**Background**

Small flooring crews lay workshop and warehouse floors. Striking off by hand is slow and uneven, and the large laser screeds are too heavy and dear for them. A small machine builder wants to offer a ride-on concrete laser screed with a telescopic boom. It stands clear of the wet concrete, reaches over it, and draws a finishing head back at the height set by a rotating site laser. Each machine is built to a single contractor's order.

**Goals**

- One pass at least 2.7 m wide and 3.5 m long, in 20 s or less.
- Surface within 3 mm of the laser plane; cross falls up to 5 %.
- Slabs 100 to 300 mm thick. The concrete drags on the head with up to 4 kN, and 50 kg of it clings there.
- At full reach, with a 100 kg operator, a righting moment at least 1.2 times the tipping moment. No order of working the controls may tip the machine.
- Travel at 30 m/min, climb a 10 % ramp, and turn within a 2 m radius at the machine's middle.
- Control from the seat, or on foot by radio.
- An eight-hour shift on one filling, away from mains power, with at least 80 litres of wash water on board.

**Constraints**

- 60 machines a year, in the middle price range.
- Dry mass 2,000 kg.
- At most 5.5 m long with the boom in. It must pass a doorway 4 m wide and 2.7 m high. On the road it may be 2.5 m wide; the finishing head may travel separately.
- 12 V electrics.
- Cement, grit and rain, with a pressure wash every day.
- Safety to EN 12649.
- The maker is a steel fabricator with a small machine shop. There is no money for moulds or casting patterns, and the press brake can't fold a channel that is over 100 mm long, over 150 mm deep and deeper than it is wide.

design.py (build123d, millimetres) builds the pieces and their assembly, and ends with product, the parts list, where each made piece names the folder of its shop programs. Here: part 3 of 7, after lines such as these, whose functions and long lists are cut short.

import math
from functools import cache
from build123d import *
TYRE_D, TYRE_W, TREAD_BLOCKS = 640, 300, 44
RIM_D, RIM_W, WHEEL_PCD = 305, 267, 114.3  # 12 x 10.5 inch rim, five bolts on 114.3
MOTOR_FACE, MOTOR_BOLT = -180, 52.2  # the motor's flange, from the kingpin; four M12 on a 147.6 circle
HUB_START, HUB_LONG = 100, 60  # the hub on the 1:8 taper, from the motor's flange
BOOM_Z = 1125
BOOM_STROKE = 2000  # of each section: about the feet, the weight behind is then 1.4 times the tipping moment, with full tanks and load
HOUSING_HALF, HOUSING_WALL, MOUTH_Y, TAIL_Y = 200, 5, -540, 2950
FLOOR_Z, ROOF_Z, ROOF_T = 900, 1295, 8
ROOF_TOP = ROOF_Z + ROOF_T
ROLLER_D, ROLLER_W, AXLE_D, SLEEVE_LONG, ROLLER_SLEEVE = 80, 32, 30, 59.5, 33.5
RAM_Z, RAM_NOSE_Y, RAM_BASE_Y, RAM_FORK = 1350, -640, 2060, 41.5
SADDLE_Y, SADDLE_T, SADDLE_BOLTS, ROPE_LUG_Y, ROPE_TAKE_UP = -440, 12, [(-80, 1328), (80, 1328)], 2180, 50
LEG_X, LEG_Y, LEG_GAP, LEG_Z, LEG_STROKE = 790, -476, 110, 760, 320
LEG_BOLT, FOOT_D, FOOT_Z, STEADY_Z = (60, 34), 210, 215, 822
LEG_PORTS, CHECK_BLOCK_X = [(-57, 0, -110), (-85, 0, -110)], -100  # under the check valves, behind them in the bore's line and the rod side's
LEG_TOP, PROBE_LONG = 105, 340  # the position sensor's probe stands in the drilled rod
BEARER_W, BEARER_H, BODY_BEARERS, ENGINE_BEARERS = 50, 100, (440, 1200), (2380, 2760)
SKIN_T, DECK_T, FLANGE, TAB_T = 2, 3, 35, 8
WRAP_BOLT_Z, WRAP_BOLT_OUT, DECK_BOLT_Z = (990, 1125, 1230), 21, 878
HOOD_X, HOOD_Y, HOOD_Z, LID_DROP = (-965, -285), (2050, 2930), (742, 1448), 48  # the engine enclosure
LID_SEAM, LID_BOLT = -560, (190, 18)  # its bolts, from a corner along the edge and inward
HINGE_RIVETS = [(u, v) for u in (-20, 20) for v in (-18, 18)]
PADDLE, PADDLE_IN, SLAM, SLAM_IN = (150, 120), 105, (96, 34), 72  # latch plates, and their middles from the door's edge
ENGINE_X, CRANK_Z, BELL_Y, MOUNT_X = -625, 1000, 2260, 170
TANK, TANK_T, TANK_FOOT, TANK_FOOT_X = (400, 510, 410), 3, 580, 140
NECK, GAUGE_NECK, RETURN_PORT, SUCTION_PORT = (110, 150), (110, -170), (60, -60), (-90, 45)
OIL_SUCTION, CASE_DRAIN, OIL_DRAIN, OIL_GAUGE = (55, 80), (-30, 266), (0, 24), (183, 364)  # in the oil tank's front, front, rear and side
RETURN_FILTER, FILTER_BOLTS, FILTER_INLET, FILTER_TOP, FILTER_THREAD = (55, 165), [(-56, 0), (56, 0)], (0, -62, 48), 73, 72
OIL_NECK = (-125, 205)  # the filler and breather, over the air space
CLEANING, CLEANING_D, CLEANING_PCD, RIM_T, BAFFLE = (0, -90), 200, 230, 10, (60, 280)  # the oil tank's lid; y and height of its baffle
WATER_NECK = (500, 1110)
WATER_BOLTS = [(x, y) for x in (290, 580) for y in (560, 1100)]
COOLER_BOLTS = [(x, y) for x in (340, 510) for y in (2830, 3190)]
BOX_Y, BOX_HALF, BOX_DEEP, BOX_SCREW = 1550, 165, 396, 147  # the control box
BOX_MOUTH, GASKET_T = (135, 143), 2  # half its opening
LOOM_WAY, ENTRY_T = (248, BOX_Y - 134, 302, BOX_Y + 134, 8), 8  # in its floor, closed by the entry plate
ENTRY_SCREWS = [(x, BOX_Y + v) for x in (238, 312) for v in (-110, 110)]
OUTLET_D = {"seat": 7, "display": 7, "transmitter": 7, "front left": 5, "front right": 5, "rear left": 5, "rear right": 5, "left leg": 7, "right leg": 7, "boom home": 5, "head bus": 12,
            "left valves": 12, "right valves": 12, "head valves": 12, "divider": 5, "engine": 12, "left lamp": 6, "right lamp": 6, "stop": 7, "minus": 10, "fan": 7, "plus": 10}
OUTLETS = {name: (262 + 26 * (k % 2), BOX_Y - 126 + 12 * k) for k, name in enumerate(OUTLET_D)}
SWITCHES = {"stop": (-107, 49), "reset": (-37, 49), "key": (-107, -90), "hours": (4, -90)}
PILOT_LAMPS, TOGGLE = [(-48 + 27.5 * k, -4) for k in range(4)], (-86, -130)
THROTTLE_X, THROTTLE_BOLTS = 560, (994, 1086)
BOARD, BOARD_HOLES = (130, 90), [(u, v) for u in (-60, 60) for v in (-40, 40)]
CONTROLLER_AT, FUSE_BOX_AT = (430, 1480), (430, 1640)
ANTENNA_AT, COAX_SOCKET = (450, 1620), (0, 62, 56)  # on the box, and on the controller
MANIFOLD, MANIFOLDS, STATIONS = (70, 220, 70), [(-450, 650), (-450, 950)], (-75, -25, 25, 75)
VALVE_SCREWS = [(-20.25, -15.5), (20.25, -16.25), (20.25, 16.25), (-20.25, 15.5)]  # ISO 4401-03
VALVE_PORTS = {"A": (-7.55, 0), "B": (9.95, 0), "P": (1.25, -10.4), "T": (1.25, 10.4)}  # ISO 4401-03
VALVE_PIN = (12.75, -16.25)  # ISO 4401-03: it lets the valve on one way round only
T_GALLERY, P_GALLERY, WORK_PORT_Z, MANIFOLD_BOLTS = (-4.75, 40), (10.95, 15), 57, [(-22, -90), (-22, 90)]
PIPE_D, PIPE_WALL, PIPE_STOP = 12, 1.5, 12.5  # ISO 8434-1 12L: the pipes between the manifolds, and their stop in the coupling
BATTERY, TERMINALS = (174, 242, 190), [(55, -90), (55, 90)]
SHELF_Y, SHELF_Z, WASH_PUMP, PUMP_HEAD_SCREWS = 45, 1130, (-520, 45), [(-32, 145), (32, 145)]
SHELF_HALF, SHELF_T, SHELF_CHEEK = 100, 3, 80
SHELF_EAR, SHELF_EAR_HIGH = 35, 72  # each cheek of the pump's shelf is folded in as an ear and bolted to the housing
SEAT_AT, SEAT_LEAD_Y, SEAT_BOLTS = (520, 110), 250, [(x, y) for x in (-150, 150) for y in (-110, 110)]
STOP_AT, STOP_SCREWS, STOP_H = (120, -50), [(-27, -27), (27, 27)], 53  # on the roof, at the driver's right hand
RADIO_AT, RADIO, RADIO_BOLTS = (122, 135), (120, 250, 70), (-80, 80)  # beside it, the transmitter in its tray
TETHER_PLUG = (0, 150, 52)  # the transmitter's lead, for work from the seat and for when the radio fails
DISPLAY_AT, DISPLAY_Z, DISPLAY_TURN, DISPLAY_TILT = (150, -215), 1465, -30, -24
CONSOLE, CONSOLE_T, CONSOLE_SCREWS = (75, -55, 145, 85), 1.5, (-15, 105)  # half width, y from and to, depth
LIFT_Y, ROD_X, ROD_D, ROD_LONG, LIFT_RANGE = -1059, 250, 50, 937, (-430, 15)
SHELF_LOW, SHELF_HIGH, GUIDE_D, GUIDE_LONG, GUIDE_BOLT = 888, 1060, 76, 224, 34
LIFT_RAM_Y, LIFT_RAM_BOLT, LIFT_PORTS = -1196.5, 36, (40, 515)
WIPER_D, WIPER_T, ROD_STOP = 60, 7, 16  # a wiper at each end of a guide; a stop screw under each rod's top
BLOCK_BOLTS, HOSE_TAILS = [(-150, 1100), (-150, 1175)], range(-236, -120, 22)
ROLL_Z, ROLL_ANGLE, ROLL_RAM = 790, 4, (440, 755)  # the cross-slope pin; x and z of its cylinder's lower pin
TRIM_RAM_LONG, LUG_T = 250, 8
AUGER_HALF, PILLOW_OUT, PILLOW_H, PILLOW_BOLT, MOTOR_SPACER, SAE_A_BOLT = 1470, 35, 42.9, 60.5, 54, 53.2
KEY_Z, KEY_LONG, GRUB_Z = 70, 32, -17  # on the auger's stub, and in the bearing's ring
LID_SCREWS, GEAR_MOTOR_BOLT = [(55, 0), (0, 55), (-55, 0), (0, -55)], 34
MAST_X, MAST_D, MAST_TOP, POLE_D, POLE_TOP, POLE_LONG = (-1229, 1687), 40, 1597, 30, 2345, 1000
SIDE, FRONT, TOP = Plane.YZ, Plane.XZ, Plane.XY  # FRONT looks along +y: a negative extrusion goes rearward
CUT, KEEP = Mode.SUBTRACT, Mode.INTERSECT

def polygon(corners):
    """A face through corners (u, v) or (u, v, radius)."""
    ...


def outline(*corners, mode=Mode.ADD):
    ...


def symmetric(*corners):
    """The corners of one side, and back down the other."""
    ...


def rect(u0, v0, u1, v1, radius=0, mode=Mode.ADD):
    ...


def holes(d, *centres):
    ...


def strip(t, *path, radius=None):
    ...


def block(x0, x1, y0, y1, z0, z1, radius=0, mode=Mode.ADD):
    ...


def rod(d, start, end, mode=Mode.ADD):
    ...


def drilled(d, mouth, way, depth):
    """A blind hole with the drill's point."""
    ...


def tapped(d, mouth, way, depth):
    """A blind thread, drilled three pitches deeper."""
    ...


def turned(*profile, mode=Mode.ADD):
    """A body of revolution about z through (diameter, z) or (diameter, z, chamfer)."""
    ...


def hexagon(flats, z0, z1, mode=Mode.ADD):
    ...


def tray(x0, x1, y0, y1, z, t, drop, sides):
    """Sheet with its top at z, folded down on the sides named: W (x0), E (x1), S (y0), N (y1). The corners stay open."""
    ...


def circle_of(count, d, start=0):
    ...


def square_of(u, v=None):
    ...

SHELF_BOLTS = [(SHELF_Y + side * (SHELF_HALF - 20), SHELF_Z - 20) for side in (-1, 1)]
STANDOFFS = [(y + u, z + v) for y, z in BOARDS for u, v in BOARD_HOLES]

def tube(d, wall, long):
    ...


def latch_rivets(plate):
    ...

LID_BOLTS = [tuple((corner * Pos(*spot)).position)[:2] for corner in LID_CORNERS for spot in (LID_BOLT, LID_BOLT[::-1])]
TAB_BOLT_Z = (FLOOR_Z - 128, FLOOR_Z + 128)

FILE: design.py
def make_enclosure_inner():
    (x0, x1), (y0, y1), (z0, z1) = HOOD_X, HOOD_Y, HOOD_Z
    with BuildPart() as part:
        with BuildSketch(TOP.offset(z0)):
            strip(SKIN_T, (x1, y0 + SKIN_T), (x1, y1), (x0 + SKIN_T, y1))
        extrude(amount=z1 - z0)
        with BuildSketch(SIDE.offset(x1)):
            for y in ENGINE_BEARERS:
                rect(y - BEARER_W / 2 - 2, z0 - 5, y + BEARER_W / 2 + 2, FLOOR_Z)
            rect(y0 + 40, z0 - 20, y0 + 260, 890, 10)  # hoses and looms
            with Locations(*[(y, TAB_BOLT_Z[1]) for y in ENGINE_BEARERS]):
                Circle(4.5)
        extrude(amount=-SKIN_T, mode=CUT)
        with BuildSketch(FRONT.offset(-y1)):  # the radiator's grille
            with Locations((ENGINE_X, 1160)):
                with GridLocations(160, 20, 3, 22):
                    Rectangle(145, 11)
        extrude(amount=SKIN_T, mode=CUT)
    return part.part


def enclosure_lid(x0, x1, sides):
    out = SKIN_T + 1.5
    with BuildPart() as part:
        tray(x0 - out * ("W" in sides), x1 + out * ("E" in sides), HOOD_Y[0] - out, HOOD_Y[1] + out, HOOD_Z[1] + SKIN_T + 1, SKIN_T, LID_DROP, sides)
        for x, y in LID_BOLTS:
            if x0 < x < x1:
                rod(7, (x, y, HOOD_Z[1]), (x, y, HOOD_Z[1] + 5), CUT)
    return part.part


def make_enclosure_lid():
    return enclosure_lid(HOOD_X[0], LID_SEAM - 0.5, "WSN")


def make_inner_lid():
    return enclosure_lid(LID_SEAM + 0.5, HOOD_X[1], "ESN")


def make_lid_corner():
    """About the enclosure's outer corner."""
    long, wide = LID_BOLT[0] + 16, LID_BOLT[1] + 14
    with BuildPart() as part:
        with BuildSketch():
            outline((SKIN_T, SKIN_T, 4), (long, SKIN_T), (long, wide, 6), (wide, wide, 20), (wide, long, 6), (SKIN_T, long))
            holes(6, LID_BOLT, LID_BOLT[::-1])
        extrude(amount=-6)
    return part.part


def make_pump_shelf():
    with BuildPart() as part:
        front, low = SHELF_Y - SHELF_HALF, SHELF_Z - SHELF_CHEEK
        tray(-680, -HOUSING_HALF - 2 * SHELF_T, front, SHELF_Y + SHELF_HALF, SHELF_Z, SHELF_T, SHELF_CHEEK, "SN")
        with BuildSketch(TOP.offset(low)):
            strip(SHELF_T, (-260, front), (-HOUSING_HALF, front), (-HOUSING_HALF, front + SHELF_EAR))
            mirror(about=FRONT.offset(-SHELF_Y))
        extrude(amount=SHELF_EAR_HIGH)
        with BuildSketch(FRONT):
            outline((-680, SHELF_Z - 28), (-260, low), (-680, low))
        extrude(amount=200, both=True, mode=CUT)
        for y, z in SHELF_BOLTS:
            rod(9, (-HOUSING_HALF - SHELF_T, y, z), (-HOUSING_HALF, y, z), CUT)
        for u, v in square_of(60, 55):
            rod(9, (WASH_PUMP[0] + u, WASH_PUMP[1] + v, SHELF_Z - SHELF_T), (WASH_PUMP[0] + u, WASH_PUMP[1] + v, SHELF_Z), CUT)
    return part.part


def tank_shell(top, front, rear=()):
    """Holes as (diameter, place)."""
    wide, long, high = TANK
    with BuildPart() as part:
        with BuildSketch(SIDE):
            strip(TANK_T, (long / 2, 0), (long / 2, high), (-long / 2, high), (-long / 2, 0))
        extrude(amount=wide / 2, both=True)
        for d, (x, y) in top:
            rod(d, (x, y, high - TANK_T), (x, y, high), CUT)
        for wall, side in ((front, -1), (rear, 1)):
            for d, (x, z) in wall:
                rod(d, (x, side * long / 2, z), (x, 0, z), CUT)
    return part.part


def make_tank_shell():
    return tank_shell([(50, NECK), (50, GAUGE_NECK), (29, RETURN_PORT)], [(29, SUCTION_PORT)])


def make_oil_tank_shell():
    return tank_shell([(CLEANING_D, CLEANING), (70, RETURN_FILTER), (50, OIL_NECK)], [(44, OIL_SUCTION), (29, CASE_DRAIN)], [(29, OIL_DRAIN)])


def tank_bottom(gauge=None):
    wide, long, high = TANK
    with BuildPart() as part:
        with BuildSketch(FRONT):
            strip(TANK_T, (-wide / 2, 0), (wide / 2, 0), (wide / 2, high))
        extrude(amount=long / 2, both=True)
        with BuildSketch(SIDE):
            outline(*symmetric((long / 2 - TANK_T, -1), (long / 2 - TANK_T, high - TANK_T, TANK_T)))
        extrude(amount=wide, both=True, mode=KEEP)
        if gauge:
            rod(29, (0, *gauge), (wide / 2, *gauge), CUT)
    return part.part


def make_tank_bottom():
    return tank_bottom()


def make_oil_tank_bottom():
    return tank_bottom(OIL_GAUGE)


def make_baffle():
    """Between the return and the suction: the oil sheds its air on the way over it."""
    half = TANK[0] / 2 - TANK_T
    with BuildPart() as part:
        with BuildSketch(FRONT):
            outline(*symmetric((half - 30, TANK_T), (half, TANK_T + 30), (half, BAFFLE[1])))
        extrude(amount=SKIN_T / 2, both=True)
    return part.part


def cleaning_ring(t, bore, bolt):
    with BuildPart() as part:
        with BuildSketch():
            Circle(CLEANING_PCD / 2 + 15)
            if bore:
                Circle(bore / 2, mode=CUT)
            holes(bolt, *circle_of(6, CLEANING_PCD))
        extrude(amount=t)
    return part.part


def make_cleaning_rim():
    return cleaning_ring(RIM_T, CLEANING_D, 8)


def make_cleaning_gasket():
    return cleaning_ring(GASKET_T, CLEANING_D, 9)


def make_cleaning_lid():
    return cleaning_ring(5, 0, 9)


def make_filter_rim():
    with BuildPart() as part:
        with BuildSketch():
            Circle(70)
            holes(70, (0, 0))
            holes(8, *FILTER_BOLTS)
        extrude(amount=RIM_T)
    return part.part


def make_tank_foot():
    with BuildPart() as part:
        with BuildSketch():
            RectangleRounded(40, TANK_FOOT, 6)
            holes(9, (0, 15 - TANK_FOOT / 2), (0, TANK_FOOT / 2 - 15))
        extrude(amount=-6)
    return part.part


def make_tank_neck():
    with BuildPart() as part:
        turned((50, 0), (60, 0), (60, 60, 1.5), (50, 60))  # M60 x 2
    return part.part


def make_tank_side():
    _, long, high = TANK
    with BuildPart() as part:
        with BuildSketch(SIDE):
            outline(*symmetric((long / 2 - TANK_T, TANK_T), (long / 2 - TANK_T, high - TANK_T, TANK_T)))
        extrude(amount=TANK_T)
    return part.part


def make_tank_port():
    with BuildPart() as part:
        turned((27, 0, 1), (38, 0), (38, 30, 1), (27, 30, 1))  # M27 x 2
    return part.part


def make_suction_port():
    with BuildPart() as part:
        turned((42, 0, 1), (58, 0), (58, 30, 1), (42, 30, 1))  # M42 x 2
    return part.part


def make_box_cheek():
    with BuildPart() as part:
        with BuildSketch():
            strip(SKIN_T, (SKIN_T, -FLANGE), (SKIN_T, 0), (BOX_DEEP, 0), (BOX_DEEP, BOX_HALF - BOX_MOUTH[0]))
        extrude(amount=BOX_HALF, both=True)
        for side in (-1, 1):
            rod(6, (0, -WRAP_BOLT_OUT, side * 135), (SKIN_T, -WRAP_BOLT_OUT, side * 135), CUT)
        for z in (-BOX_SCREW, 0, BOX_SCREW):
            rod(5.4, (BOX_DEEP - SKIN_T, BOX_HALF - BOX_SCREW, z), (BOX_DEEP, BOX_HALF - BOX_SCREW, z), CUT)
    return part.part


BOX_FEET = [(x + u, y) for x, y in (CONTROLLER_AT, FUSE_BOX_AT) for u in (-60, 60)]


def box_plate(floor):
    half, back, front = BOX_HALF - SKIN_T, HOUSING_HALF + SKIN_T, HOUSING_HALF + BOX_DEEP - SKIN_T
    with BuildPart() as part:
        with BuildSketch():
            outline((back, BOX_Y - half), (front, BOX_Y - half, 3), (front, BOX_Y + half, 3), (back, BOX_Y + half))
            if floor:
                holes(7, *BOX_FEET)
                holes(5.4, *ENTRY_SCREWS)
                rect(*LOOM_WAY, CUT)
            else:
                holes(12.2, ANTENNA_AT)
        extrude(amount=SKIN_T)
    return part.part


def make_box_floor():
    return box_plate(True)


def make_box_top():
    return box_plate(False)


def make_box_back():
    with BuildPart() as part:
        with BuildSketch(SIDE):
            rect(BOX_Y - BOX_HALF + SKIN_T, BOOM_Z - BOX_HALF, BOX_Y + BOX_HALF - SKIN_T, BOOM_Z + BOX_HALF)
            holes(4.5, *STANDOFFS)
        extrude(amount=SKIN_T)
    return part.part


def make_box_rim():
    """Above and below the opening, flush with the cheeks' flanges: the gasket bears all round."""
    with BuildPart() as part:
        with BuildSketch(SIDE):
            rect(-BOX_MOUTH[0], BOX_MOUTH[1], BOX_MOUTH[0], BOX_HALF)
        extrude(amount=-SKIN_T)
    return part.part


PANEL_HOLES = [(u, v) for u in (-BOX_SCREW, BOX_SCREW) for v in (-BOX_SCREW, 0, BOX_SCREW)]


def make_panel_gasket():
    with BuildPart() as part:
        with BuildSketch(SIDE):
            RectangleRounded(2 * BOX_HALF - 4, 2 * BOX_HALF, 5)
            RectangleRounded(2 * BOX_MOUTH[0], 2 * BOX_MOUTH[1], 5, mode=CUT)
            holes(4.5, *PANEL_HOLES)
        extrude(amount=GASKET_T)
    return part.part


def make_control_panel():
    with BuildPart() as part:
        with BuildSketch(SIDE):
            RectangleRounded(2 * BOX_HALF, 2 * BOX_HALF, 5)
            holes(4.5, *PANEL_HOLES)
            holes(22.4, *SWITCHES.values())  # IEC 60947-5-1, 22 mm
            holes(12.2, *PILOT_LAMPS, TOGGLE)
        extrude(amount=SKIN_T)
    return part.part


def make_driver_board():
    with BuildPart() as part:
        with BuildSketch():
            Rectangle(*BOARD)
            holes(4.3, *BOARD_HOLES)
        extrude(amount=1.6)
    return part.part


def make_console():
    """Bottom up."""
    half, y0, y1, deep = CONSOLE
    with BuildPart() as part:
        tray(-half, half, -y1, -y0, 0, CONSOLE_T, deep, "WESN")
        for y in CONSOLE_SCREWS:
            rod(5.5, (-half, -y, 25 - deep), (half, -y, 25 - deep), CUT)
        for x in (-22, 22):
            rod(6.6, (x, 0, -CONSOLE_T), (x, 0, 0), CUT)
        rod(16, (0, -70, -CONSOLE_T), (0, -70, 0), CUT)  # the display's lead
    return part.part


def make_battery_tray():
    wide, long, _ = BATTERY
    with BuildPart() as part:
        with BuildSketch(FRONT):
            strip(2, (wide / 2 + 0.3, 30), (wide / 2 + 0.3, 2), (-wide / 2 - 0.3, 2), (-wide / 2 - 0.3, 30))
        extrude(amount=long / 2 - 8, both=True)
    return part.part


def make_battery_strap():
    half, top = BATTERY[1] / 2 + 0.3, BATTERY[2] + 2
    with BuildPart() as part:
        with BuildSketch(SIDE):
            strip(2, (-160, 0), (-half, 0), (-half, top), (half, top), (half, 0), (160, 0))
        extrude(amount=15, both=True)
        for y in (-146, 146):
            rod(6.6, (0, y, 0), (0, y, 2), CUT)
    return part.part

P_LEAN = math.degrees(math.atan2(P_GALLERY[0] - VALVE_PORTS["P"][0], MANIFOLD[2] - P_GALLERY[1]))  # the P ports slant past the T gallery
G38, G38_DEPTH = 16.7, 14.5


def manifold_holes():
    """Oil ways as (diameter, mouth, way, depth, thread or 0)."""
    wide, long, high = MANIFOLD
    ways = []
    for end in (-1, 1):
        for x, z in (T_GALLERY, P_GALLERY):
            ways += [(10, (x, end * long / 2, z), (0, -end, 0), long / 2 + 1, 0), (15, (x, end * long / 2, z), (0, -end, 0), G38_DEPTH + 3, G38)]
    for y in STATIONS:
        for port, side in (("A", -1), ("B", 1)):
            x = VALVE_PORTS[port][0]
            ways += [(7, (x, y, high), (0, 0, -1), high - WORK_PORT_Z + 2, 0), (8, (side * wide / 2, y, WORK_PORT_Z), (-side, 0, 0), wide / 2 - abs(x), 0),
                     (15, (side * wide / 2, y, WORK_PORT_Z), (-side, 0, 0), G38_DEPTH + 3, G38)]
        lean = math.radians(P_LEAN)
        ways += [(7, (VALVE_PORTS["T"][0], y + VALVE_PORTS["T"][1], high), (0, 0, -1), high - T_GALLERY[1] + 2, 0),
                 (6, (VALVE_PORTS["P"][0], y + VALVE_PORTS["P"][1], high), (math.sin(lean), 0, -math.cos(lean)), 56, 0)]
    return ways


def make_manifold():
    wide, long, high = MANIFOLD
    with BuildPart() as part:
        block(-wide / 2, wide / 2, -long / 2, long / 2, 0, high)
        for d, mouth, way, depth, thread in manifold_holes():
            drilled(d, Vector(mouth) - Vector(way), way, depth + 1)
            if thread:
                rod(thread, mouth, Vector(mouth) + Vector(way) * G38_DEPTH, CUT)
        for y in STATIONS:
            for u, v in VALVE_SCREWS:
                tapped(5, (u, y + v, high), (0, 0, -1), 11)
            drilled(4, (VALVE_PIN[0], y + VALVE_PIN[1], high), DOWN, 4)
        for x, y in MANIFOLD_BOLTS:
            tapped(8, (x, y, 0), (0, 0, 1), 16)
    return part.part


def make_link_pipe():
    return tube(PIPE_D, PIPE_WALL, MANIFOLDS[1][1] - MANIFOLDS[0][1] - MANIFOLD[1] - 2 * PIPE_STOP)


# Bought units

def make_tyre():
    r, w, bead = TYRE_D / 2, TYRE_W / 2, RIM_D / 2
    with BuildPart() as part:
        with BuildSketch(Plane.ZX):
            outline(*symmetric((RIM_W / 2 - 15, bead), (RIM_W / 2, bead), (RIM_W / 2, bead + 22), (w + 4, 235, 90), (w - 8, r - 15, 36), (60, r, 300)))
            outline(*symmetric((RIM_W / 2 - 15, bead - 1), (RIM_W / 2 - 12, bead + 24), (w - 6, 235, 80), (w - 20, r - 30, 30), (60, r - 17, 300)), mode=CUT)
            for u, floor in ((0, r - 7), (48, r - 8), (-48, r - 8), (96, r - 14), (-96, r - 14)):
                rect(u - 3.5, floor, u + 3.5, r + 5, mode=CUT)
        revolve(axis=Axis.Z)
        sipe = polygon([(0, r - 7), (60, r - 8), (122, r - 21), (w - 6, r - 48), (w + 10, r - 48), (w + 10, r + 5), (0, r + 5)])
        sipe = Solid.extrude(Plane.ZX.offset(-3.5) * sipe, (0, 7, 0))
        step = 360 / TREAD_BLOCKS
        add([Rot(0, 0, (k + side / 2) * step) * Rot(180 * side, 0, 0) * sipe for k in range(TREAD_BLOCKS) for side in (0, 1)], mode=CUT)
    return part.part


DISC_Z = MOTOR_FACE + HUB_START + 54  # the rim's disc, from the middle of the tyre


def make_rim():
    w, seat = RIM_W / 2, RIM_D
    with BuildPart() as part:
        side = [(seat - 40, 45), (seat - 34, 62), (seat - 6, 74), (seat, 100), (seat, w), (seat + 36, w), (seat + 43, w + 9),
                (seat + 38, w + 10), (seat + 32, w + 3), (seat - 5, w + 3), (seat - 5, 100), (seat - 11, 76), (seat - 39, 64), (seat - 45, 46)]
        turned(*side, (seat - 45, DISC_Z + 26), (215, DISC_Z + 22), (165, DISC_Z + 5), (70.4, DISC_Z + 5), (70.4, DISC_Z), (167, DISC_Z), (217, DISC_Z + 17),
               (seat - 45, DISC_Z + 21), *[(d, -z) for d, z in reversed(side)])
        for x, y in circle_of(5, WHEEL_PCD):
            rod(13.5, (x, y, DISC_Z), (x, y, DISC_Z + 5), CUT)
        rod(9, (136, 0, 60), (116, 0, 92))  # valve
    return part.part


def make_wheel_motor():
    with BuildPart() as part:
        with BuildSketch():
            RectangleRounded(132, 132, 14)
            holes(13.5, *square_of(MOTOR_BOLT))
        extrude(amount=-30)
        turned((0, -140), (112, -140, 4), (112, -112), (122, -112, 2), (122, -30), (108, -30), (108, 45, 2), (84, 45), (84, 88, 3), (0, 88))
        turned((0, -70), (70, -70), (70, -40), (38.1, -40), (38.1, 88), (0, 88), mode=CUT)
        for y in (-24, 24):
            rod(22, (66, y, -15), (54, y, -15), CUT)
    return part.part


def make_wheel_motor_shaft():
    end = HUB_START + HUB_LONG - 2
    with BuildPart() as part:
        turned((0, -69.9), (69.9, -69.9), (69.9, -40.1), (38, -40.1), (38, HUB_START), (38 - (end - HUB_START) / 8, end), (24, end), (24, end + 32, 1.5), (0, end + 32))
        block(10, 21.7, -4, 4, HUB_START + 8, end - 8)
    return part.part


def make_pole_plug():
    with BuildPart() as part:
        turned((0, -12), (POLE_D - 3.5, -12, 1), (POLE_D - 3.5, 0), (POLE_D, 0), (POLE_D, 4, 2), (0, 4))
    return part.part


def make_hub_cap():
    with BuildPart() as part:
        turned((41.7, 0), (50, 0), (48, 35, 4), (0, 35), (0, 32), (41.7, 32))
        turned((0, 0), (41.7, 0), (41.7, 18), (0, 18))
        hexagon(36 - 0.06, 0, 22, CUT)
    return part.part


def make_taper_cup():
    with BuildPart() as part:
        turned((67, 0), (80, 0, 1), (80, 15.5), (75.6, 15.5))
    return part.part


def make_taper_cone():
    with BuildPart() as part:
        turned((50, 0, 0.5), (58, 0), (58, 2.5), (68.3, 2.5), (75.5, 15.5), (75.5, 17), (63, 17), (63, 20), (50, 20, 1))
    return part.part


def make_kingpin_seal():
    with BuildPart() as part:
        turned((60, 0), (80, 0, 0.5), (80, 8), (77, 8), (77, 2), (64, 2), (64, 6), (60, 6))
    return part.part


def make_wiper():
    """About the guide's end face, its lip outward."""
    with BuildPart() as part:
        turned((53, -WIPER_T), (WIPER_D + 0.08, -WIPER_T, 0.5), (WIPER_D + 0.08, 0), (54, 0), (51, 3), (ROD_D, 3), (ROD_D, 2), (53, -2))
    return part.part


def make_angle_sensor():
    with BuildPart() as part:
        turned((0, -3), (18, -3, 0.5), (18, 3), (26, 3), (26, 10, 1), (0, 10))
    return part.part


def make_grease_nipple():
    with BuildPart() as part:
        turned((0, -5.5), (6, -5.5, 0.5), (6, 3), (4.5, 5), (6.5, 7.5), (6.5, 8.5), (4, 10.5), (0, 10.5))
        hexagon(7, 0, 3)
    return part.part


def make_home_switch():
    """About the wall's outer face; its sensing face is 5 from the plate."""
    with BuildPart() as part:
        turned((0, -50), (18, -50, 0.5), (18, 12), (14, 12), (14, 34, 1), (0, 34))
        hexagon(24, 0, 4)
    return part.part


G14, G12 = 13.2, 21  # pipe threads


def make_pressure_sensor():
    with BuildPart() as part:
        turned((0, -10), (G14, -10, 1), (G14, 0), (19, 0), (19, 38, 1), (14, 38), (14, 55, 1), (0, 55))
        hexagon(19, 0, 14)
    return part.part


def make_position_sensor():
    with BuildPart() as part:
        turned((0, -15 - PROBE_LONG), (10, -15 - PROBE_LONG, 1), (10, -15), (18, -15, 1), (18, 0), (30, 0), (30, 28, 2), (0, 28))
        hexagon(32, 0, 10)
        rod(12, (0, 0, 19), (-28, 0, 19))  # keyed plug
    return part.part


def make_hose_fitting():
    with BuildPart() as part:
        turned((0, -12), (G12, -12, 1), (G12, 0), (22, 0), (22, 32), (29, 32, 1), (29, 64, 1), (0, 64))
        hexagon(27, 0, 8)
        hexagon(27, 13, 29)
    return part.part


ELBOW = (-60, 0, 28)  # the ferrule's end


def make_hose_elbow():
    end, _, out = ELBOW
    with BuildPart() as part:
        turned((0, -10), (G14, -10, 1), (G14, 0), (12, 0), (12, out), (0, out))
        hexagon(19, 0, 13)
        block(-8, 8, -8, 8, out - 8, out + 8, 4)
        rod(10, (0, 0, out), ELBOW)
        rod(16, (end + 32, 0, out), ELBOW)
    return part.part


def eye(x, way, pin, outer, wide, neck, slot=0):
    """A cylinder's eye or fork at x, with its neck toward way."""
    rod(outer, (x, -wide / 2, 0), (x, wide / 2, 0))
    block(x, x + way * neck, -wide / 2, wide / 2, -0.4 * outer, 0.4 * outer)
    rod(pin + 0.1, (x, -wide, 0), (x, wide, 0), CUT)
    if slot:
        block(x - outer / 2 - 1.5, x + outer / 2 + 1.5, -slot / 2, slot / 2, -outer, outer, mode=CUT)


# bore, rod, tube, stroke, closed length, pin, eye, eye's width, neck, fork's slot
STEER_RAM, TRIM_RAM, BOOM_RAM = (32, 20, 42, 125, 270, 20, 36, 20, 26, 0), (32, 20, 42, 70, 215, 16, 32, 28, 22, LUG_T + 0.6), (50, 35, 60, BOOM_STROKE, 2700, 25, 50, RAM_FORK - 0.5, 70, 0)
PISTON = 26


def ram_ports(ram):
    return ram[8] + 18, ram[8] + 14 + PISTON + ram[3] - 2


def ram_barrel(ram):
    """About the rear pin, the rod toward +x, the ports toward +z."""
    bore, shaft, outside, stroke, closed, pin, outer, wide, neck, slot = ram
    front, floor = closed - neck - 12, neck + 14
    with BuildPart() as part:
        rod(outside, (neck, 0, 0), (front, 0, 0))
        chamfer(part.edges().filter_by(GeomType.CIRCLE), 2)
        for x in ram_ports(ram):
            rod(21, (x, 0, 0), (x, 0, outside / 2 + 10))
            rod(13.2, (x, 0, outside / 2), (x, 0, outside / 2 + 10), CUT)
        rod(bore, (floor, 0, 0), (floor + PISTON + stroke, 0, 0), CUT)
        rod(shaft + 0.1, (floor, 0, 0), (front, 0, 0), CUT)
        eye(0, 1, pin, outer, wide, neck, slot)
    return part.part


def ram_rod(ram):
    """About its own pin."""
    bore, shaft, _, _, closed, pin, outer, wide, neck, slot = ram
    tail = neck + 14 - closed
    with BuildPart() as part:
        rod(bore - 0.1, (tail, 0, 0), (tail + PISTON, 0, 0))
        rod(shaft, (tail, 0, 0), (2 - neck, 0, 0))
        eye(0, -1, pin, outer, wide, neck, slot)
    return part.part


def make_leg_barrel():
    with BuildPart() as part:
        turned((18, LEG_TOP), (85, LEG_TOP, 2), (85, -320, 3), (55.1, -320), (55.1, 58 - LEG_STROKE), (70, 58 - LEG_STROKE), (70, 88), (18, 88))
        with BuildSketch():
            RectangleRounded(156, LEG_GAP - 8, 10)
            holes(11, *square_of(*LEG_BOLT))
            holes(80, (0, 0))
        extrude(amount=-16)
        block(CHECK_BLOCK_X, -38, -22, 22, LEG_PORTS[0][2], -40, 3)  # check valves
        for port in LEG_PORTS:
            rod(G14, port, Vector(port) + (0, 0, 12), CUT)
    return part.part


def make_leg_rod():
    end = FOOT_Z + 50 - LEG_Z
    with BuildPart() as part:
        turned((0, LEG_TOP - PROBE_LONG - 25), (13, LEG_TOP - PROBE_LONG - 25), (13, 88), (69.9, 88), (69.9, 58), (55, 58), (55, end, 1.5), (24, end), (24, end - 32, 2), (0, end - 32))
    return part.part


def make_lift_barrel():
    floor = 5 + LIFT_RANGE[1] - LIFT_RANGE[0] + PISTON - 10
    with BuildPart() as part:
        turned((0, 536), (50, 536, 2), (50, 12), (62, 12), (62, -12, 1), (50, -12), (50, -55, 2), (25.1, -55), (25.1, -10), (40, -10), (40, floor), (0, floor))
        with BuildSketch():
            RectangleRounded(100, 100, 10)
            holes(9, *square_of(LIFT_RAM_BOLT))
            holes(55, (0, 0))
        extrude(amount=12)
        for z in LIFT_PORTS:
            rod(21, (21, 0, z), (36, 0, z))
            rod(G14, (25, 0, z), (36, 0, z), CUT)
    return part.part


def make_lift_rod():
    tail = SHELF_LOW + 12 - 10 + 2 - LIFT_RANGE[0] - ROLL_Z
    with BuildPart() as part:
        rod(39.9, (-tail, 0, 0), (-tail - PISTON, 0, 0))
        rod(25, (-tail, 0, 0), (-22, 0, 0))
        eye(0, -1, AXLE_D, 50, 30, 28)
    return part.part


ROPE_STUD, ADJUSTER_STUD = 22, ROPE_TAKE_UP + 40


def stud_terminal(stud, rope):
    with BuildPart() as part:
        turned((0, -stud), (12, -stud, 1), (12, 0), (15, 0), (15, 70, 2), (rope, 70), (rope, 50), (0, 50))
        hexagon(17, 0, 10)
    return part.part


def make_engine():
    """About the crankshaft at the pump's face."""
    with BuildPart() as part:
        rod(290, (0, 0, 0), (0, 70, 0))
        block(-110, 110, 70, 510, -60, 230, 12)
        block(-92, 92, 90, 490, 220, 310, 10)
        block(-70, 70, 110, 470, 300, 365, 22)
        block(-105, 105, 160, 460, -170, -50, 20)
        for y in ENGINE_BEARERS:
            block(-MOUNT_X - 28, MOUNT_X + 28, y - BELL_Y - 28, y - BELL_Y + 28, -60, -48)
            for x in (-MOUNT_X, MOUNT_X):
                rod(9, (x, y - BELL_Y, -60), (x, y - BELL_Y, -48), CUT)
        rod(90, (-150, 170, 30), (-150, 330, 30))  # starter
        rod(115, (-160, 340, 190), (-160, 450, 190))  # alternator
        rod(80, (100, 380, 40), (190, 380, 40))  # oil filter
        rod(130, (175, 170, 270), (175, 440, 270))  # silencer
        rod(50, (80, 300, 270), (130, 300, 270))
        rod(36, (205, 240, 270), (205, 240, -240))  # exhaust pipe
        rod(140, (-150, -20, 300), (120, -20, 300))  # air cleaner
        rod(50, (0, 0, 280), (0, 100, 280))
        rod(110, (0, 500, 160), (0, 540, 160))  # water pump and fan hub
        rod(360, (0, 535, 160), (0, 556, 160))
        for x in (-95, 95):
            block(x - 15, x + 15, 500, 620, -60, -48)  # radiator's feet
        rod(101.7, (0, 0, 0), (0, 12, 0), CUT)  # SAE B pilot
        rod(22.3, (0, 0, 0), (0, 50, 0), CUT)
        for x in (-73, 73):
            rod(12, (x, 0, 0), (x, 28, 0), CUT)
    return part.part


def make_radiator():
    with BuildPart() as part:
        block(-230, 230, 570, 630, -48, 400, 8)
        block(-210, 210, 530, 575, -40, 360)
        rod(372, (0, 525, 160), (0, 570, 160), CUT)
        rod(44, (0, 600, 395), (0, 600, 420))
    return part.part


def make_pump():
    with BuildPart() as part:
        with BuildSketch(FRONT):
            outline((-95, -14, 12), (0, -70, 60), (95, -14, 12), (95, 14, 12), (0, 70, 60), (-95, 14, 12))
            holes(13.5, (-73, 0), (73, 0))
        extrude(amount=14)
        block(-56, 56, -170, -10, -72, 72, 14)
        block(-35, 35, -150, -60, 68, 112, 5)  # pressure and flow regulator
        rod(101.6, (0, 0, 0), (0, 9, 0))
        rod(22.2, (0, 0, 0), (0, 41, 0))
    return part.part


BUFFER_STUD = 23


def make_buffer():
    with BuildPart() as part:
        turned((0, -BUFFER_STUD), (8, -BUFFER_STUD, 0.6), (8, 0), (40, 0), (40, 3), (37, 8), (37, 32), (40, 37), (40, 40), (8, 40), (8, 28), (0, 28))
    return part.part


def make_tank_cap():
    with BuildPart() as part:
        turned((60, -20), (78, -20, 2), (78, 14, 5), (34, 18), (28, 44, 4), (0, 44), (0, 0), (60, 0))
    return part.part


def make_fuel_gauge():
    with BuildPart() as part:
        turned((60, -20), (74, -20, 2), (74, 10, 3), (56, 10), (56, 7), (0, 7), (0, -330), (8, -330), (8, 0), (60, 0))
        rod(36, (0, 0, -300), (0, 0, -260))  # float
    return part.part


def make_return_filter():
    """About its flange. The dip tube ends well under the lowest oil level."""
    with BuildPart() as part:
        turned((0, -330), (34, -330), (34, -170), (68, -160), (68, 0), (84, 0), (84, FILTER_TOP), (0, FILTER_TOP))
        with BuildSketch():
            SlotOverall(134, 40)
            Circle(50)
            holes(9, *FILTER_BOLTS)
        extrude(amount=11)
        rod(36, (0, 0, FILTER_INLET[2]), FILTER_INLET)
        rod(14, (0, 0, FILTER_INLET[2]), (0, 75, FILTER_INLET[2]))
        rod(40, (-12, 88, FILTER_INLET[2]), (12, 88, FILTER_INLET[2]))  # clogging gauge
        rod(FILTER_THREAD, (0, 0, FILTER_TOP - 14), (0, 0, FILTER_TOP), CUT)
    return part.part


def make_filter_lid():
    with BuildPart() as part:
        with BuildSketch(FRONT):
            outline((0, -12), (FILTER_THREAD / 2, -12), (FILTER_THREAD / 2, 0), (48, 0), (48, 16, 6), (22, 36, 45), (0, 36))
        revolve(axis=Axis.Z)
    return part.part


SUCTION_END = (-50, 0, 91)  # the hose tail's end


def make_suction_valve():
    """About the port's face, the strainer toward -z, the hose toward -x."""
    end, _, out = SUCTION_END
    with BuildPart() as part:
        turned((0, -230), (38, -230, 2), (38, -20), (42, -20, 1), (42, 0), (50, 0), (50, 12), (60, 18), (60, 52), (48, 60), (48, out), (0, out))
        hexagon(55, 0, 12)
        block(-24, 24, -24, 24, out - 24, out + 24, 14)
        rod(44, (0, 0, out), SUCTION_END)
        rod(14, (0, 0, 35), (44, 0, 35))
        block(42, 47, -9, 9, 26, 120, 2)  # lever
    return part.part


def tank_plug(head):
    with BuildPart() as part:
        turned((0, -16), (27, -16, 1), (27, 0), (34, 0), (34, 3), (0, 3))
        hexagon(head, 3, 11)
    return part.part


def make_drain_plug():
    return tank_plug(22)


def make_sight_glass():
    with BuildPart() as part:
        add(tank_plug(30))
        rod(22, (0, 0, 9), (0, 0, 11), CUT)
    return part.part


def make_water_tank():
    with BuildPart() as part:
        block(230, 640, 480, 1260, 0, 372, 30)
        block(235, 635, 485, 1255, 16, 367, 26, CUT)
        rod(200, (*WATER_NECK, 368), (*WATER_NECK, 490))
        rod(190, (*WATER_NECK, 360), (*WATER_NECK, 490), CUT)
        for x, y in WATER_BOLTS:
            rod(8, (x, y, 0), (x, y, 13), CUT)
    return part.part


def make_water_lid():
    with BuildPart() as part:
        turned((200, -24), (222, -24), (226, 8), (232, 14), (232, 32, 5), (0, 32), (0, 0), (200, 0))
        with PolarLocations(0, 4):
            block(100, 140, -30, 30, 10, 32, 8)  # grips
    return part.part


def make_oil_cooler():
    (x0, y0), (x1, y1) = COOLER_BOLTS[0], COOLER_BOLTS[-1]
    with BuildPart() as part:
        block(x0 - 80, x1 + 110, y0 + 22, y1 - 22, -128, -55, 5)
        rod(260, (435, (y0 + y1) / 2, -125), (435, (y0 + y1) / 2, -165))
        rod(110, (435, (y0 + y1) / 2, -160), (435, (y0 + y1) / 2, -190))
        for x, y in COOLER_BOLTS:
            way = 1 if y == y0 else -1
            block(x - 20, x + 20, y - way * 14, y + way * 32, -4, 0)
            block(x - 20, x + 20, y + way * 28, y + way * 32, -60, 0)
            rod(9, (x, y, -4), (x, y, 0), CUT)
    return part.part


def make_cooler_screw():
    with BuildPart() as part:
        turned((0, 0), (14, 0), (14, 1.5), (10, 4.5), (0, 4.5))
        hexagon(4, 2, 5, CUT)
    return part.part


def make_valve():
    with BuildPart() as part:
        block(-34, 34, -23, 23, 0, 42)
        block(-14, 14, -23, 23, 40, 52)
        for side in (-1, 1):
            rod(44, (side * 34, 0, 26), (side * 92, 0, 26))
            rod(26, (side * 92, 0, 26), (side * 106, 0, 26))
            block(side * 48, side * 78, -14, 14, 44, 80, 3)  # keyed plug
        for x, y in VALVE_SCREWS:
            rod(5.4, (x, y, 0), (x, y, 42), CUT)
        for x, y in VALVE_PORTS.values():
            rod(7, (x, y, 0), (x, y, 20), CUT)
        rod(3, (*VALVE_PIN, 0), (*VALVE_PIN, -3))
    return part.part


def make_port_plug():
    with BuildPart() as part:
        turned((0, -12), (G38, -12, 1), (G38, 0), (22, 0), (22, 5, 1), (0, 5))
        hexagon(8, 0, 5, CUT)
    return part.part


def make_pipe_coupling():
    """Stud, cutting ring and nut."""
    with BuildPart() as part:
        hexagon(22, 0, 8)
        hexagon(22, 12, 27)
        turned((0, -12), (G38, -12, 1), (G38, 0), (18, 0), (18, 27), (0, 27))
        rod(10, (0, 0, -12), (0, 0, 27), CUT)
        rod(PIPE_D, (0, 0, PIPE_STOP), (0, 0, 27), CUT)
    return part.part


def tapped_feet(d, *spots):
    for x, y in spots:
        rod(d, (x, y, 0), (x, y, 16), CUT)


def make_oil_filter():
    with BuildPart() as part:
        block(-45, 45, -55, 55, 0, 80, 5)
        turned((0, 75), (82, 75), (82, 260, 14), (0, 260))
        hexagon(27, 258, 276)
        tapped_feet(8, (0, -40), (0, 40))
    return part.part


def make_flow_divider():
    with BuildPart() as part:
        block(-45, 45, -130, 130, 0, 100, 8)
        for y in (-65, 0, 65):
            block(-48, 48, y - 4, y + 4, 10, 103)
        rod(22, (0, -100, 98), (0, -100, 112))
        rod(38, (0, -100, 110), (0, -100, 160))  # the bypass valve's coil
        tapped_feet(8, (0, -40), (0, 40))
    return part.part


def make_battery():
    wide, long, high = BATTERY
    with BuildPart() as part:
        block(-wide / 2, wide / 2, -long / 2, long / 2, 0, high, 5)
        for x, y in TERMINALS:
            rod(18, (x, y, high - 2), (x, y, high + 18))
    return part.part


FUSE_TOP = (-40, 0, 36)


def make_terminal_fuse():
    """About the battery's post."""
    x, _, top = FUSE_TOP
    with BuildPart() as part:
        block(x - 12, 15, -14, 14, 0, 14, 2)
        block(x - 10, x + 10, -10, 10, 13, top - 8, 2)
        rod(8, (x, 0, 14), FUSE_TOP)
        rod(17.96, (0, 0, 0), (0, 0, 14), CUT)
    return part.part


def edge_trim(way, t):
    """A U profile round a cut-out in sheet that lies from z = 0 to t."""
    u0, v0, u1, v1, radius = way
    with BuildPart() as part:
        for lip, z0, z1 in ((6, -1.5, 0), (0, 0, t), (6, t, t + 1.5)):
            with BuildSketch(TOP.offset(z0)):
                rect(u0 - lip, v0 - lip, u1 + lip, v1 + lip, radius + lip)
                rect(u0 + 2, v0 + 2, u1 - 2, v1 - 2, radius - 2, CUT)
            extrude(amount=z1 - z0)
    return part.part


def make_entry_plate():
    u0, v0, u1, v1, _ = LOOM_WAY
    with BuildPart() as part:
        with BuildSketch():
            rect(u0 - 20, v0 - 10, u1 + 20, v1 + 10, 8)
            holes(4.5, *ENTRY_SCREWS)
            for name, d in OUTLET_D.items():
                holes(d, OUTLETS[name])
        extrude(amount=-ENTRY_T)
        for x, y in ENTRY_SCREWS:
            rod(10, (x, y, -ENTRY_T), (x, y, -ENTRY_T / 2), CUT)
    return part.part


def grommet(hole, bore, t):
    """Its smaller lip is pushed through the sheet."""
    with BuildPart() as part:
        turned((bore, -2), (hole + 3, -2, 1), (hole + 3, 0), (hole, 0), (hole, t), (hole + 5, t), (hole + 5, t + 2, 1), (bore, t + 2))
    return part.part


def make_wash_pump():
    with BuildPart() as part:
        block(-75, 75, -70, 70, 0, 16, 3)
        block(-55, 55, -40, 40, 10, 95, 6)
        block(-120, -10, -55, 55, 80, 185, 16)
        rod(125, (-15, 0, 132), (15, 0, 132))
        rod(92, (10, 0, 132), (200, 0, 132))
        for y, z in PUMP_HEAD_SCREWS:
            rod(8, (-120, y, z), (-104, y, z), CUT)
        tapped_feet(8, *square_of(60, 55))
    return part.part


def make_wash_pump_head():
    with BuildPart() as part:
        block(-200, -120, -58, 58, 88, 178, 6)
        for y in (-36, 0, 36):
            rod(26, (-165, y, 170), (-165, y, 192))
            rod(26, (-195, y, 112), (-214, y, 112))
        for x in (-185, -158, -131):
            for z in (108, 134, 160):
                rod(20, (x, -64, z), (x, -50, z))
        rod(40, (-195, 0, 152), (-255, 0, 152))  # unloader
        for y, z in PUMP_HEAD_SCREWS:
            rod(9, (-200, y, z), (-120, y, z), CUT)
    return part.part


def make_controller():
    with BuildPart() as part:
        block(-95, 95, -70, 70, 0, 42, 6)
        for x in range(-70, 80, 20):
            block(x - 2, x + 2, -55, 55, 40, 52)
        block(-108, -90, -64, 69, 24, 48, 2)  # keyed plugs
        rod(10, (*COAX_SOCKET[:2], 36), COAX_SOCKET)
        tapped_feet(6, (-60, 0), (60, 0))
    return part.part


def make_antenna():
    with BuildPart() as part:
        turned((0, -14), (12, -14, 0.5), (12, 0), (24, 0), (24, 8, 2), (12, 22), (8, 45), (3, 48), (3, 212), (6, 213), (6, 220, 2), (0, 220))
    return part.part


def make_fuse_box():
    with BuildPart() as part:
        block(-85, 85, -50, 50, 0, 62, 5)
        block(-88, 88, -53, 53, 58, 84, 6)
        block(-108, -80, -50, 40, 22, 50, 2)  # keyed plugs
        tapped_feet(6, (-60, 0), (60, 0))
    return part.part


def make_standoff():
    with BuildPart() as part:
        hexagon(7, 0, 15)
        rod(4, (0, 0, 0), (0, 0, -6))
        rod(4, (0, 0, 6), (0, 0, 15), CUT)
    return part.part


def panel_switch(*head):
    with BuildPart() as part:
        turned((0, -42), (20, -42), (20, -16), (22, -16), (22, 0), *head)
    return part.part


def make_stop_button():
    return panel_switch((30, 0), (30, 10), (22, 12), (22, 20), (40, 22), (40, 30, 2), (24, 35), (0, 36))


def make_push_button():
    return panel_switch((30, 0), (30, 11, 1.5), (23, 11), (23, 15, 1.5), (0, 15))


def make_stop_station():
    with BuildPart() as part:
        with BuildSketch():
            RectangleRounded(68, 68, 6)
            holes(5.5, *STOP_SCREWS)
        extrude(amount=STOP_H)
        rod(22, (0, 0, 6), (0, 0, STOP_H), CUT)
        rod(20, (30, 0, 22), (52, 0, 22))  # gland
    return part.part


def make_transmitter():
    wide, long, high = RADIO
    with BuildPart() as joystick:
        turned((0, 0), (44, 0), (30, 12), (10, 20), (10, 32), (22, 36), (22, 50, 4), (0, 50))
    with BuildPart() as part:
        block(-wide / 2, wide / 2, -long / 2, long / 2, 0, high, 10)
        block(-20, 20, -100, 100, 0, 8, mode=CUT)  # the battery's bay
        with Locations((0, -70, high), (0, 70, high)):
            add(joystick.part)
        for y in (-20, 0, 20):
            rod(6, (-35, y, high), (-35, y, high + 16))  # switches
        rod(22, (25, 0, high), (25, 0, high + 12))
        rod(32, (25, 0, high + 12), (25, 0, high + 20))  # stop button
        rod(16, (0, 0, TETHER_PLUG[2]), TETHER_PLUG)
    return part.part


def make_pilot_lamp():
    with BuildPart() as part:
        turned((0, -24), (12, -24, 0.5), (12, 0), (15, 0), (15, 3), (11, 3), (9, 7), (0, 8))
    return part.part


def make_toggle_switch():
    with BuildPart() as part:
        turned((0, -26), (11, -26, 0.5), (11, -14), (12, -14), (12, 0), (16, 0), (16, 3), (12, 3), (12, 6, 1), (0, 6))
        rod(5, (0, 0, 4), (0, 5, 22))
    return part.part


def make_small_nut():
    with BuildPart() as part:
        hexagon(14, 0, 3)
        rod(12, (0, 0, 0), (0, 0, 3), CUT)
    return part.part


def make_throttle_lever():
    """About its back, on the bosses."""
    low, high = THROTTLE_BOLTS
    with BuildPart() as part:
        block(-25, 25, -7, 0, low - 14, high + 14)
        block(-25, 25, -36, 0, low + 14, high - 14, 5)
        rod(10, (18, -26, high - 20), (18, -30, 1150))
        rod(26, (18, -30, 1140), (18, -31, 1174))
        for z in THROTTLE_BOLTS:
            rod(9, (0, -7, z), (0, 0, z), CUT)
    return part.part


def make_key_switch():
    with BuildPart() as part:
        add(panel_switch((32, 0), (32, 9, 2), (0, 9)))
        block(-12, 12, -2, 2, 8, 34, 1.5)
    return part.part


def make_hour_meter():
    with BuildPart() as part:
        add(panel_switch((30, 0), (30, 2), (0, 2)))
        block(-27, 27, -27, 27, 0, 10)
        block(-19, 19, -2, 14, 8.5, 10, mode=CUT)
    return part.part


def make_panel_nut():
    with BuildPart() as part:
        hexagon(27, 0, 5)
        rod(22, (0, 0, 0), (0, 0, 5), CUT)
    return part.part


def make_door_hinge():
    with BuildPart() as part:
        with BuildSketch():
            RectangleRounded(62, 60, 6)
            holes(5.2, *HINGE_RIVETS)
        extrude(amount=4)
        for y0, y1 in ((-30, -11), (-10, 10), (11, 30)):
            rod(13, (0, y0, 7), (0, y1, 7))
    return part.part


def door_latch(plate):
    u, v = plate[0] / 2, plate[1] / 2
    with BuildPart() as part:
        with BuildSketch():
            RectangleRounded(*plate, 6)
            holes(5.2, *latch_rivets(plate))
        extrude(amount=4)
        block(18 - u, u - 18, 6 - v, v - 6, -14, 2, 4)
        block(21 - u, u - 21, 9 - v, v - 9, -6, 9, 3, CUT)
        block(24 - u, u / 4, 12 - v, v - 12, -7, 3, 2)  # the paddle
        rod(16, (0, 0, -20), (0, 0, -10))
        rod(6, (0, 0, -20), (0, 0, -9), CUT)
    return part.part


def make_paddle_latch():
    return door_latch(PADDLE)


def make_flush_latch():
    return door_latch(SLAM)


def cushion(*rows):
    """A loft through (z, width, y from, y to, corner)."""
    loft([Pos(0, (y0 + y1) / 2, z) * polygon([(u, v, r) for u, v in ((-w / 2, (y0 - y1) / 2), (w / 2, (y0 - y1) / 2), (w / 2, (y1 - y0) / 2), (-w / 2, (y1 - y0) / 2))])
          for z, w, y0, y1, r in rows])


def make_seat():
    with BuildPart() as part:
        block(-200, 200, -190, 260, 0, 55, 10)
        cushion((45, 440, -215, 200, 60), (75, 490, -240, 205, 75), (115, 490, -235, 205, 75), (145, 450, -200, 200, 70), (155, 380, -150, 180, 60))
        with Locations(Pos(0, 0, 1138) * Rot(90, 0, 0)):
            Cylinder(1000, 600, mode=CUT)
        for side in (-1, 1):
            rod(110, (side * 236, 235, 130), (side * 260, 235, 130))  # recliner
            block(side * 190, side * 240, 190, 275, 30, 160, 8)
        tapped_feet(8, *SEAT_BOLTS)
        rod(40, (0, SEAT_LEAD_Y - SEAT_AT[1], 0), (0, SEAT_LEAD_Y - SEAT_AT[1], 10), CUT)  # the switch's socket
    return part.part


def make_seat_back():
    with BuildPart() as part:
        cushion((165, 400, 205, 300, 35), (215, 480, 190, 315, 50), (310, 490, 200, 332, 55), (420, 465, 235, 350, 50), (510, 420, 262, 358, 42), (548, 350, 275, 354, 34), (562, 270, 292, 342, 22))
        with Locations(Pos(0, -228, 330) * Rot(-13, 0, 0)):
            Cylinder(460, 600, mode=CUT)  # the hollow between the bolsters
        for z, half in ((240, 120), (330, 130), (420, 120), (505, 90)):
            y = 244 + (z - 330) * math.tan(math.radians(13))
            block(-half, half, y - 60, y + 4, z - 3, z + 3, mode=CUT)
        for side in (-1, 1):
            block(side * 150, side * 190, 215, 270, 110, 200)
            rod(30, (side * 200, 300, 320), (side * 252, 300, 320))
    return part.part


def make_armrest():
    with BuildPart() as part:
        cushion((-45, 36, -22, 22, 14), (-25, 54, -40, 38, 20), (40, 56, -42, 40, 20), (140, 56, -22, 44, 20), (225, 54, 0, 58, 20), (242, 38, 12, 52, 14))
        block(-26.5, 26.5, -80, 80, -60, 260, mode=KEEP)
        rod(30, (0, -17, 145), (0, 2, 222))  # the roller that sets its angle
    return part.part


def make_display():
    half, y0, y1, deep = CONSOLE
    inside = half - CONSOLE_T - 0.1
    with BuildPart() as part:
        block(-inside, inside, y0 + 3, y1 - 3, deep - 45, deep - 2, 5)
        block(-56, 56, y0 + 16, y0 + 100, deep - 3, deep, mode=CUT)
        for x in (-45, -15, 15, 45):
            for y in (y1 - 70, y1 - 35):
                rod(20, (x, y, deep - 3), (x, y, deep + 1))  # keys
        for y in CONSOLE_SCREWS:
            for side in (-1, 1):
                rod(5, (side * 60, y, deep - 25), (side * half, y, deep - 25), CUT)
    return part.part


CONSOLE_SEAT = Pos(0, 0, DISPLAY_Z - ROOF_TOP) * Rot(0, 0, DISPLAY_TURN) * Rot(DISPLAY_TILT, 0, 0) * Pos(0, 0, 32)


def make_display_arm():
    high = DISPLAY_Z - ROOF_TOP
    with BuildPart() as plate:
        turned((0, -30), (20, -30), (24, -14), (62, -12, 2), (62, 0), (0, 0))
        for x in (-22, 22):
            rod(6, (x, 0, -11), (x, 0, 0), CUT)
    with BuildPart() as part:
        with BuildSketch():
            SlotOverall(90, 44, rotation=90)
            holes(6.6, (0, -32), (0, 32))
        extrude(amount=6)
        turned((0, 0), (24, 0), (20, 40), (36, 48), (36, high - 30), (26, high - 12), (0, high - 12))
        rod(30, (-45, 0, high / 2), (0, 0, high / 2))
        with Locations((0, 0, high)):
            Sphere(19)
        add(CONSOLE_SEAT * plate.part)
    return part.part


def make_work_lamp():
    with BuildPart() as part:
        block(-18, 18, 0, 4, -14, 52)
        block(-46, 46, -26, 22, 50, 144, 9)
        for x in range(-30, 31, 12):
            block(x - 1.5, x + 1.5, 20, 34, 62, 132)
        block(-39, 39, -27, -23, 57, 137, mode=CUT)
        rod(9, (0, 0, 0), (0, 4, 0), CUT)
    return part.part


def make_lamp_lens():
    with BuildPart() as part:
        block(-39, 39, -26, -23, 57, 137)
        for x in (-24, 0, 24):
            for z in (73, 97, 121):
                rod(18, (x, -28, z), (x, -25, z))
    return part.part


def make_head_valves():
    with BuildPart() as part:
        block(-250, -110, -70, 0, 1083, 1193, 3)
        for x in (-228, -186):
            for z in (1112, 1162):
                rod(36, (x, -68, z), (x, -118, z))  # coils
        rod(36, (-205, -35, 1190), (-205, -35, 1238))
        for x in HOSE_TAILS:
            rod(17, (x, -45, 1085), (x, -45, 1045))  # hose tails
        for x, z in BLOCK_BOLTS:
            rod(9, (x, -70, z), (x, 0, z), CUT)
    return part.part


def make_quick_coupling():
    with BuildPart() as part:
        turned((0, -75), (17, -75, 1), (17, -30), (20, -28), (20, 0), (24, 0), (24, 60), (34, 60, 2), (34, 112, 2), (27, 112), (27, 150), (21, 152), (21, 185), (26, 186), (26, 235, 2), (0, 235))
        for z, flats in ((0, 27), (36, 30), (128, 30), (165, 24)):
            hexagon(flats, z, z + 14)
    return part.part


def make_dust_cap():
    with BuildPart() as part:
        turned((32, -44), (40, -44, 2), (44, -14), (36, -6), (12, -4), (10, 0), (0, 0), (0, -12), (32, -12))
    return part.part


def make_receiver_socket():
    with BuildPart() as part:
        turned((0, -26), (20, -26, 1), (20, 0), (30, 0), (30, 4), (24, 4), (24, 18), (30, 18, 1), (30, 40, 1), (22, 42), (16, 75), (0, 75))
    return part.part


def make_pillow_block():
    """About the shaft, its foot toward +x."""
    with BuildPart() as part:
        with BuildSketch(SIDE.offset(PILLOW_H)):
            RectangleRounded(165, 48, 14)
            holes(17, (-PILLOW_BOLT, 0), (PILLOW_BOLT, 0))
        extrude(amount=-17)
        with BuildSketch():
            Circle(41)
            rect(0, -41, PILLOW_H, 41)
        extrude(amount=13.5, both=True)
        rod(42, (0, 0, -30), (0, 0, 30), CUT)
        rod(48.1, (0, 0, -6), (0, 0, 6), CUT)
        rod(7, (-28, 28, 0), (-35, 35, 0))  # grease nipple
    return part.part


def make_pillow_ring():
    with BuildPart() as part:
        turned((30, -22, 0.6), (39.7, -22, 0.6), (39.7, -5.95), (48, -5.95), (48, 5.95), (39.7, 5.95), (39.7, 16, 0.6), (30, 16, 0.6))
        for x, y in circle_of(3, 50, 120)[:2]:
            rod(6, (0, 0, GRUB_Z), (x, y, GRUB_Z), CUT)
    return part.part


def make_auger_motor():
    """About its flange, the shaft toward -z, the ports toward +x."""
    with BuildPart() as part:
        with BuildSketch():
            outline((-16, -68, 14), (16, -68, 14), (58, 0, 45), (16, 68, 14), (-16, 68, 14), (-58, 0, 45))
            holes(13.5, (0, -SAE_A_BOLT), (0, SAE_A_BOLT))
        extrude(amount=14)
        turned((0, -3), (82.55, -3, 0.5), (82.55, 110), (92, 110, 2), (92, 172, 3), (70, 172), (70, 180, 2), (0, 180))
        block(0, 56, -36, 36, 50, 110, 4)
        for y in (-18, 18):
            rod(G12, (56, y, 80), (42, y, 80), CUT)
        for x, y in circle_of(7, 78):
            rod(12, (x, y, 170), (x, y, 179))
        turned((0, 100), (60, 100), (60, 70), (30.1, 70), (30.1, -3), (0, -3), mode=CUT)
    return part.part

def make_auger_motor_shaft():
    with BuildPart() as part:
        turned((0, 99.9), (59.9, 99.9), (59.9, 70.1), (30, 70.1), (30, -12.8), (25, -12.8), (25, -45, 1), (0, -45))
        block(8, 15.5, -4, 4, -42, -17)
    return part.part


def make_auger_coupling():
    """Two crowned hubs in a toothed sleeve; the teeth aren't drawn."""
    with BuildPart() as part:
        turned((25.03, 0, 0.5), (45, 0, 1), (45, 13), (65, 13, 1.5), (65, 57, 1.5), (45, 57), (45, 70, 1), (25.03, 70, 0.5))
        block(0, 15.8, -4, 4, 0, 70, mode=CUT)
    return part.part


def make_gear_motor():
    with BuildPart() as part:
        with BuildSketch(TOP.offset(100)):
            RectangleRounded(86, 66, 16)
            holes(6.6, (-GEAR_MOTOR_BOLT, 0), (GEAR_MOTOR_BOLT, 0))
        extrude(amount=10)
        block(-26, 26, -36, 36, 108, 180, 10)
        rod(39.95, (0, 0, 97), (0, 0, 101))
        turned((0, 150), (30, 150), (30, 130), (12.1, 130), (12.1, 97), (0, 97), mode=CUT)
    return part.part


def make_gear_motor_shaft():
    with BuildPart() as part:
        turned((0, 149.9), (29.9, 149.9), (29.9, 130.1), (12, 130.1), (12, 96.5), (0, 96.5))
        block(-5, 5, -2.45, 2.45, 89, 97)
    return part.part


def make_tilt_sensor():
    with BuildPart() as part:
        block(-48, 48, -20, 20, 0, 6)
        block(-27, 27, -22, 22, 0, 30, 4)
        for x in (-38, 38):
            rod(6.6, (x, 0, 0), (x, 0, 6), CUT)
    return part.part
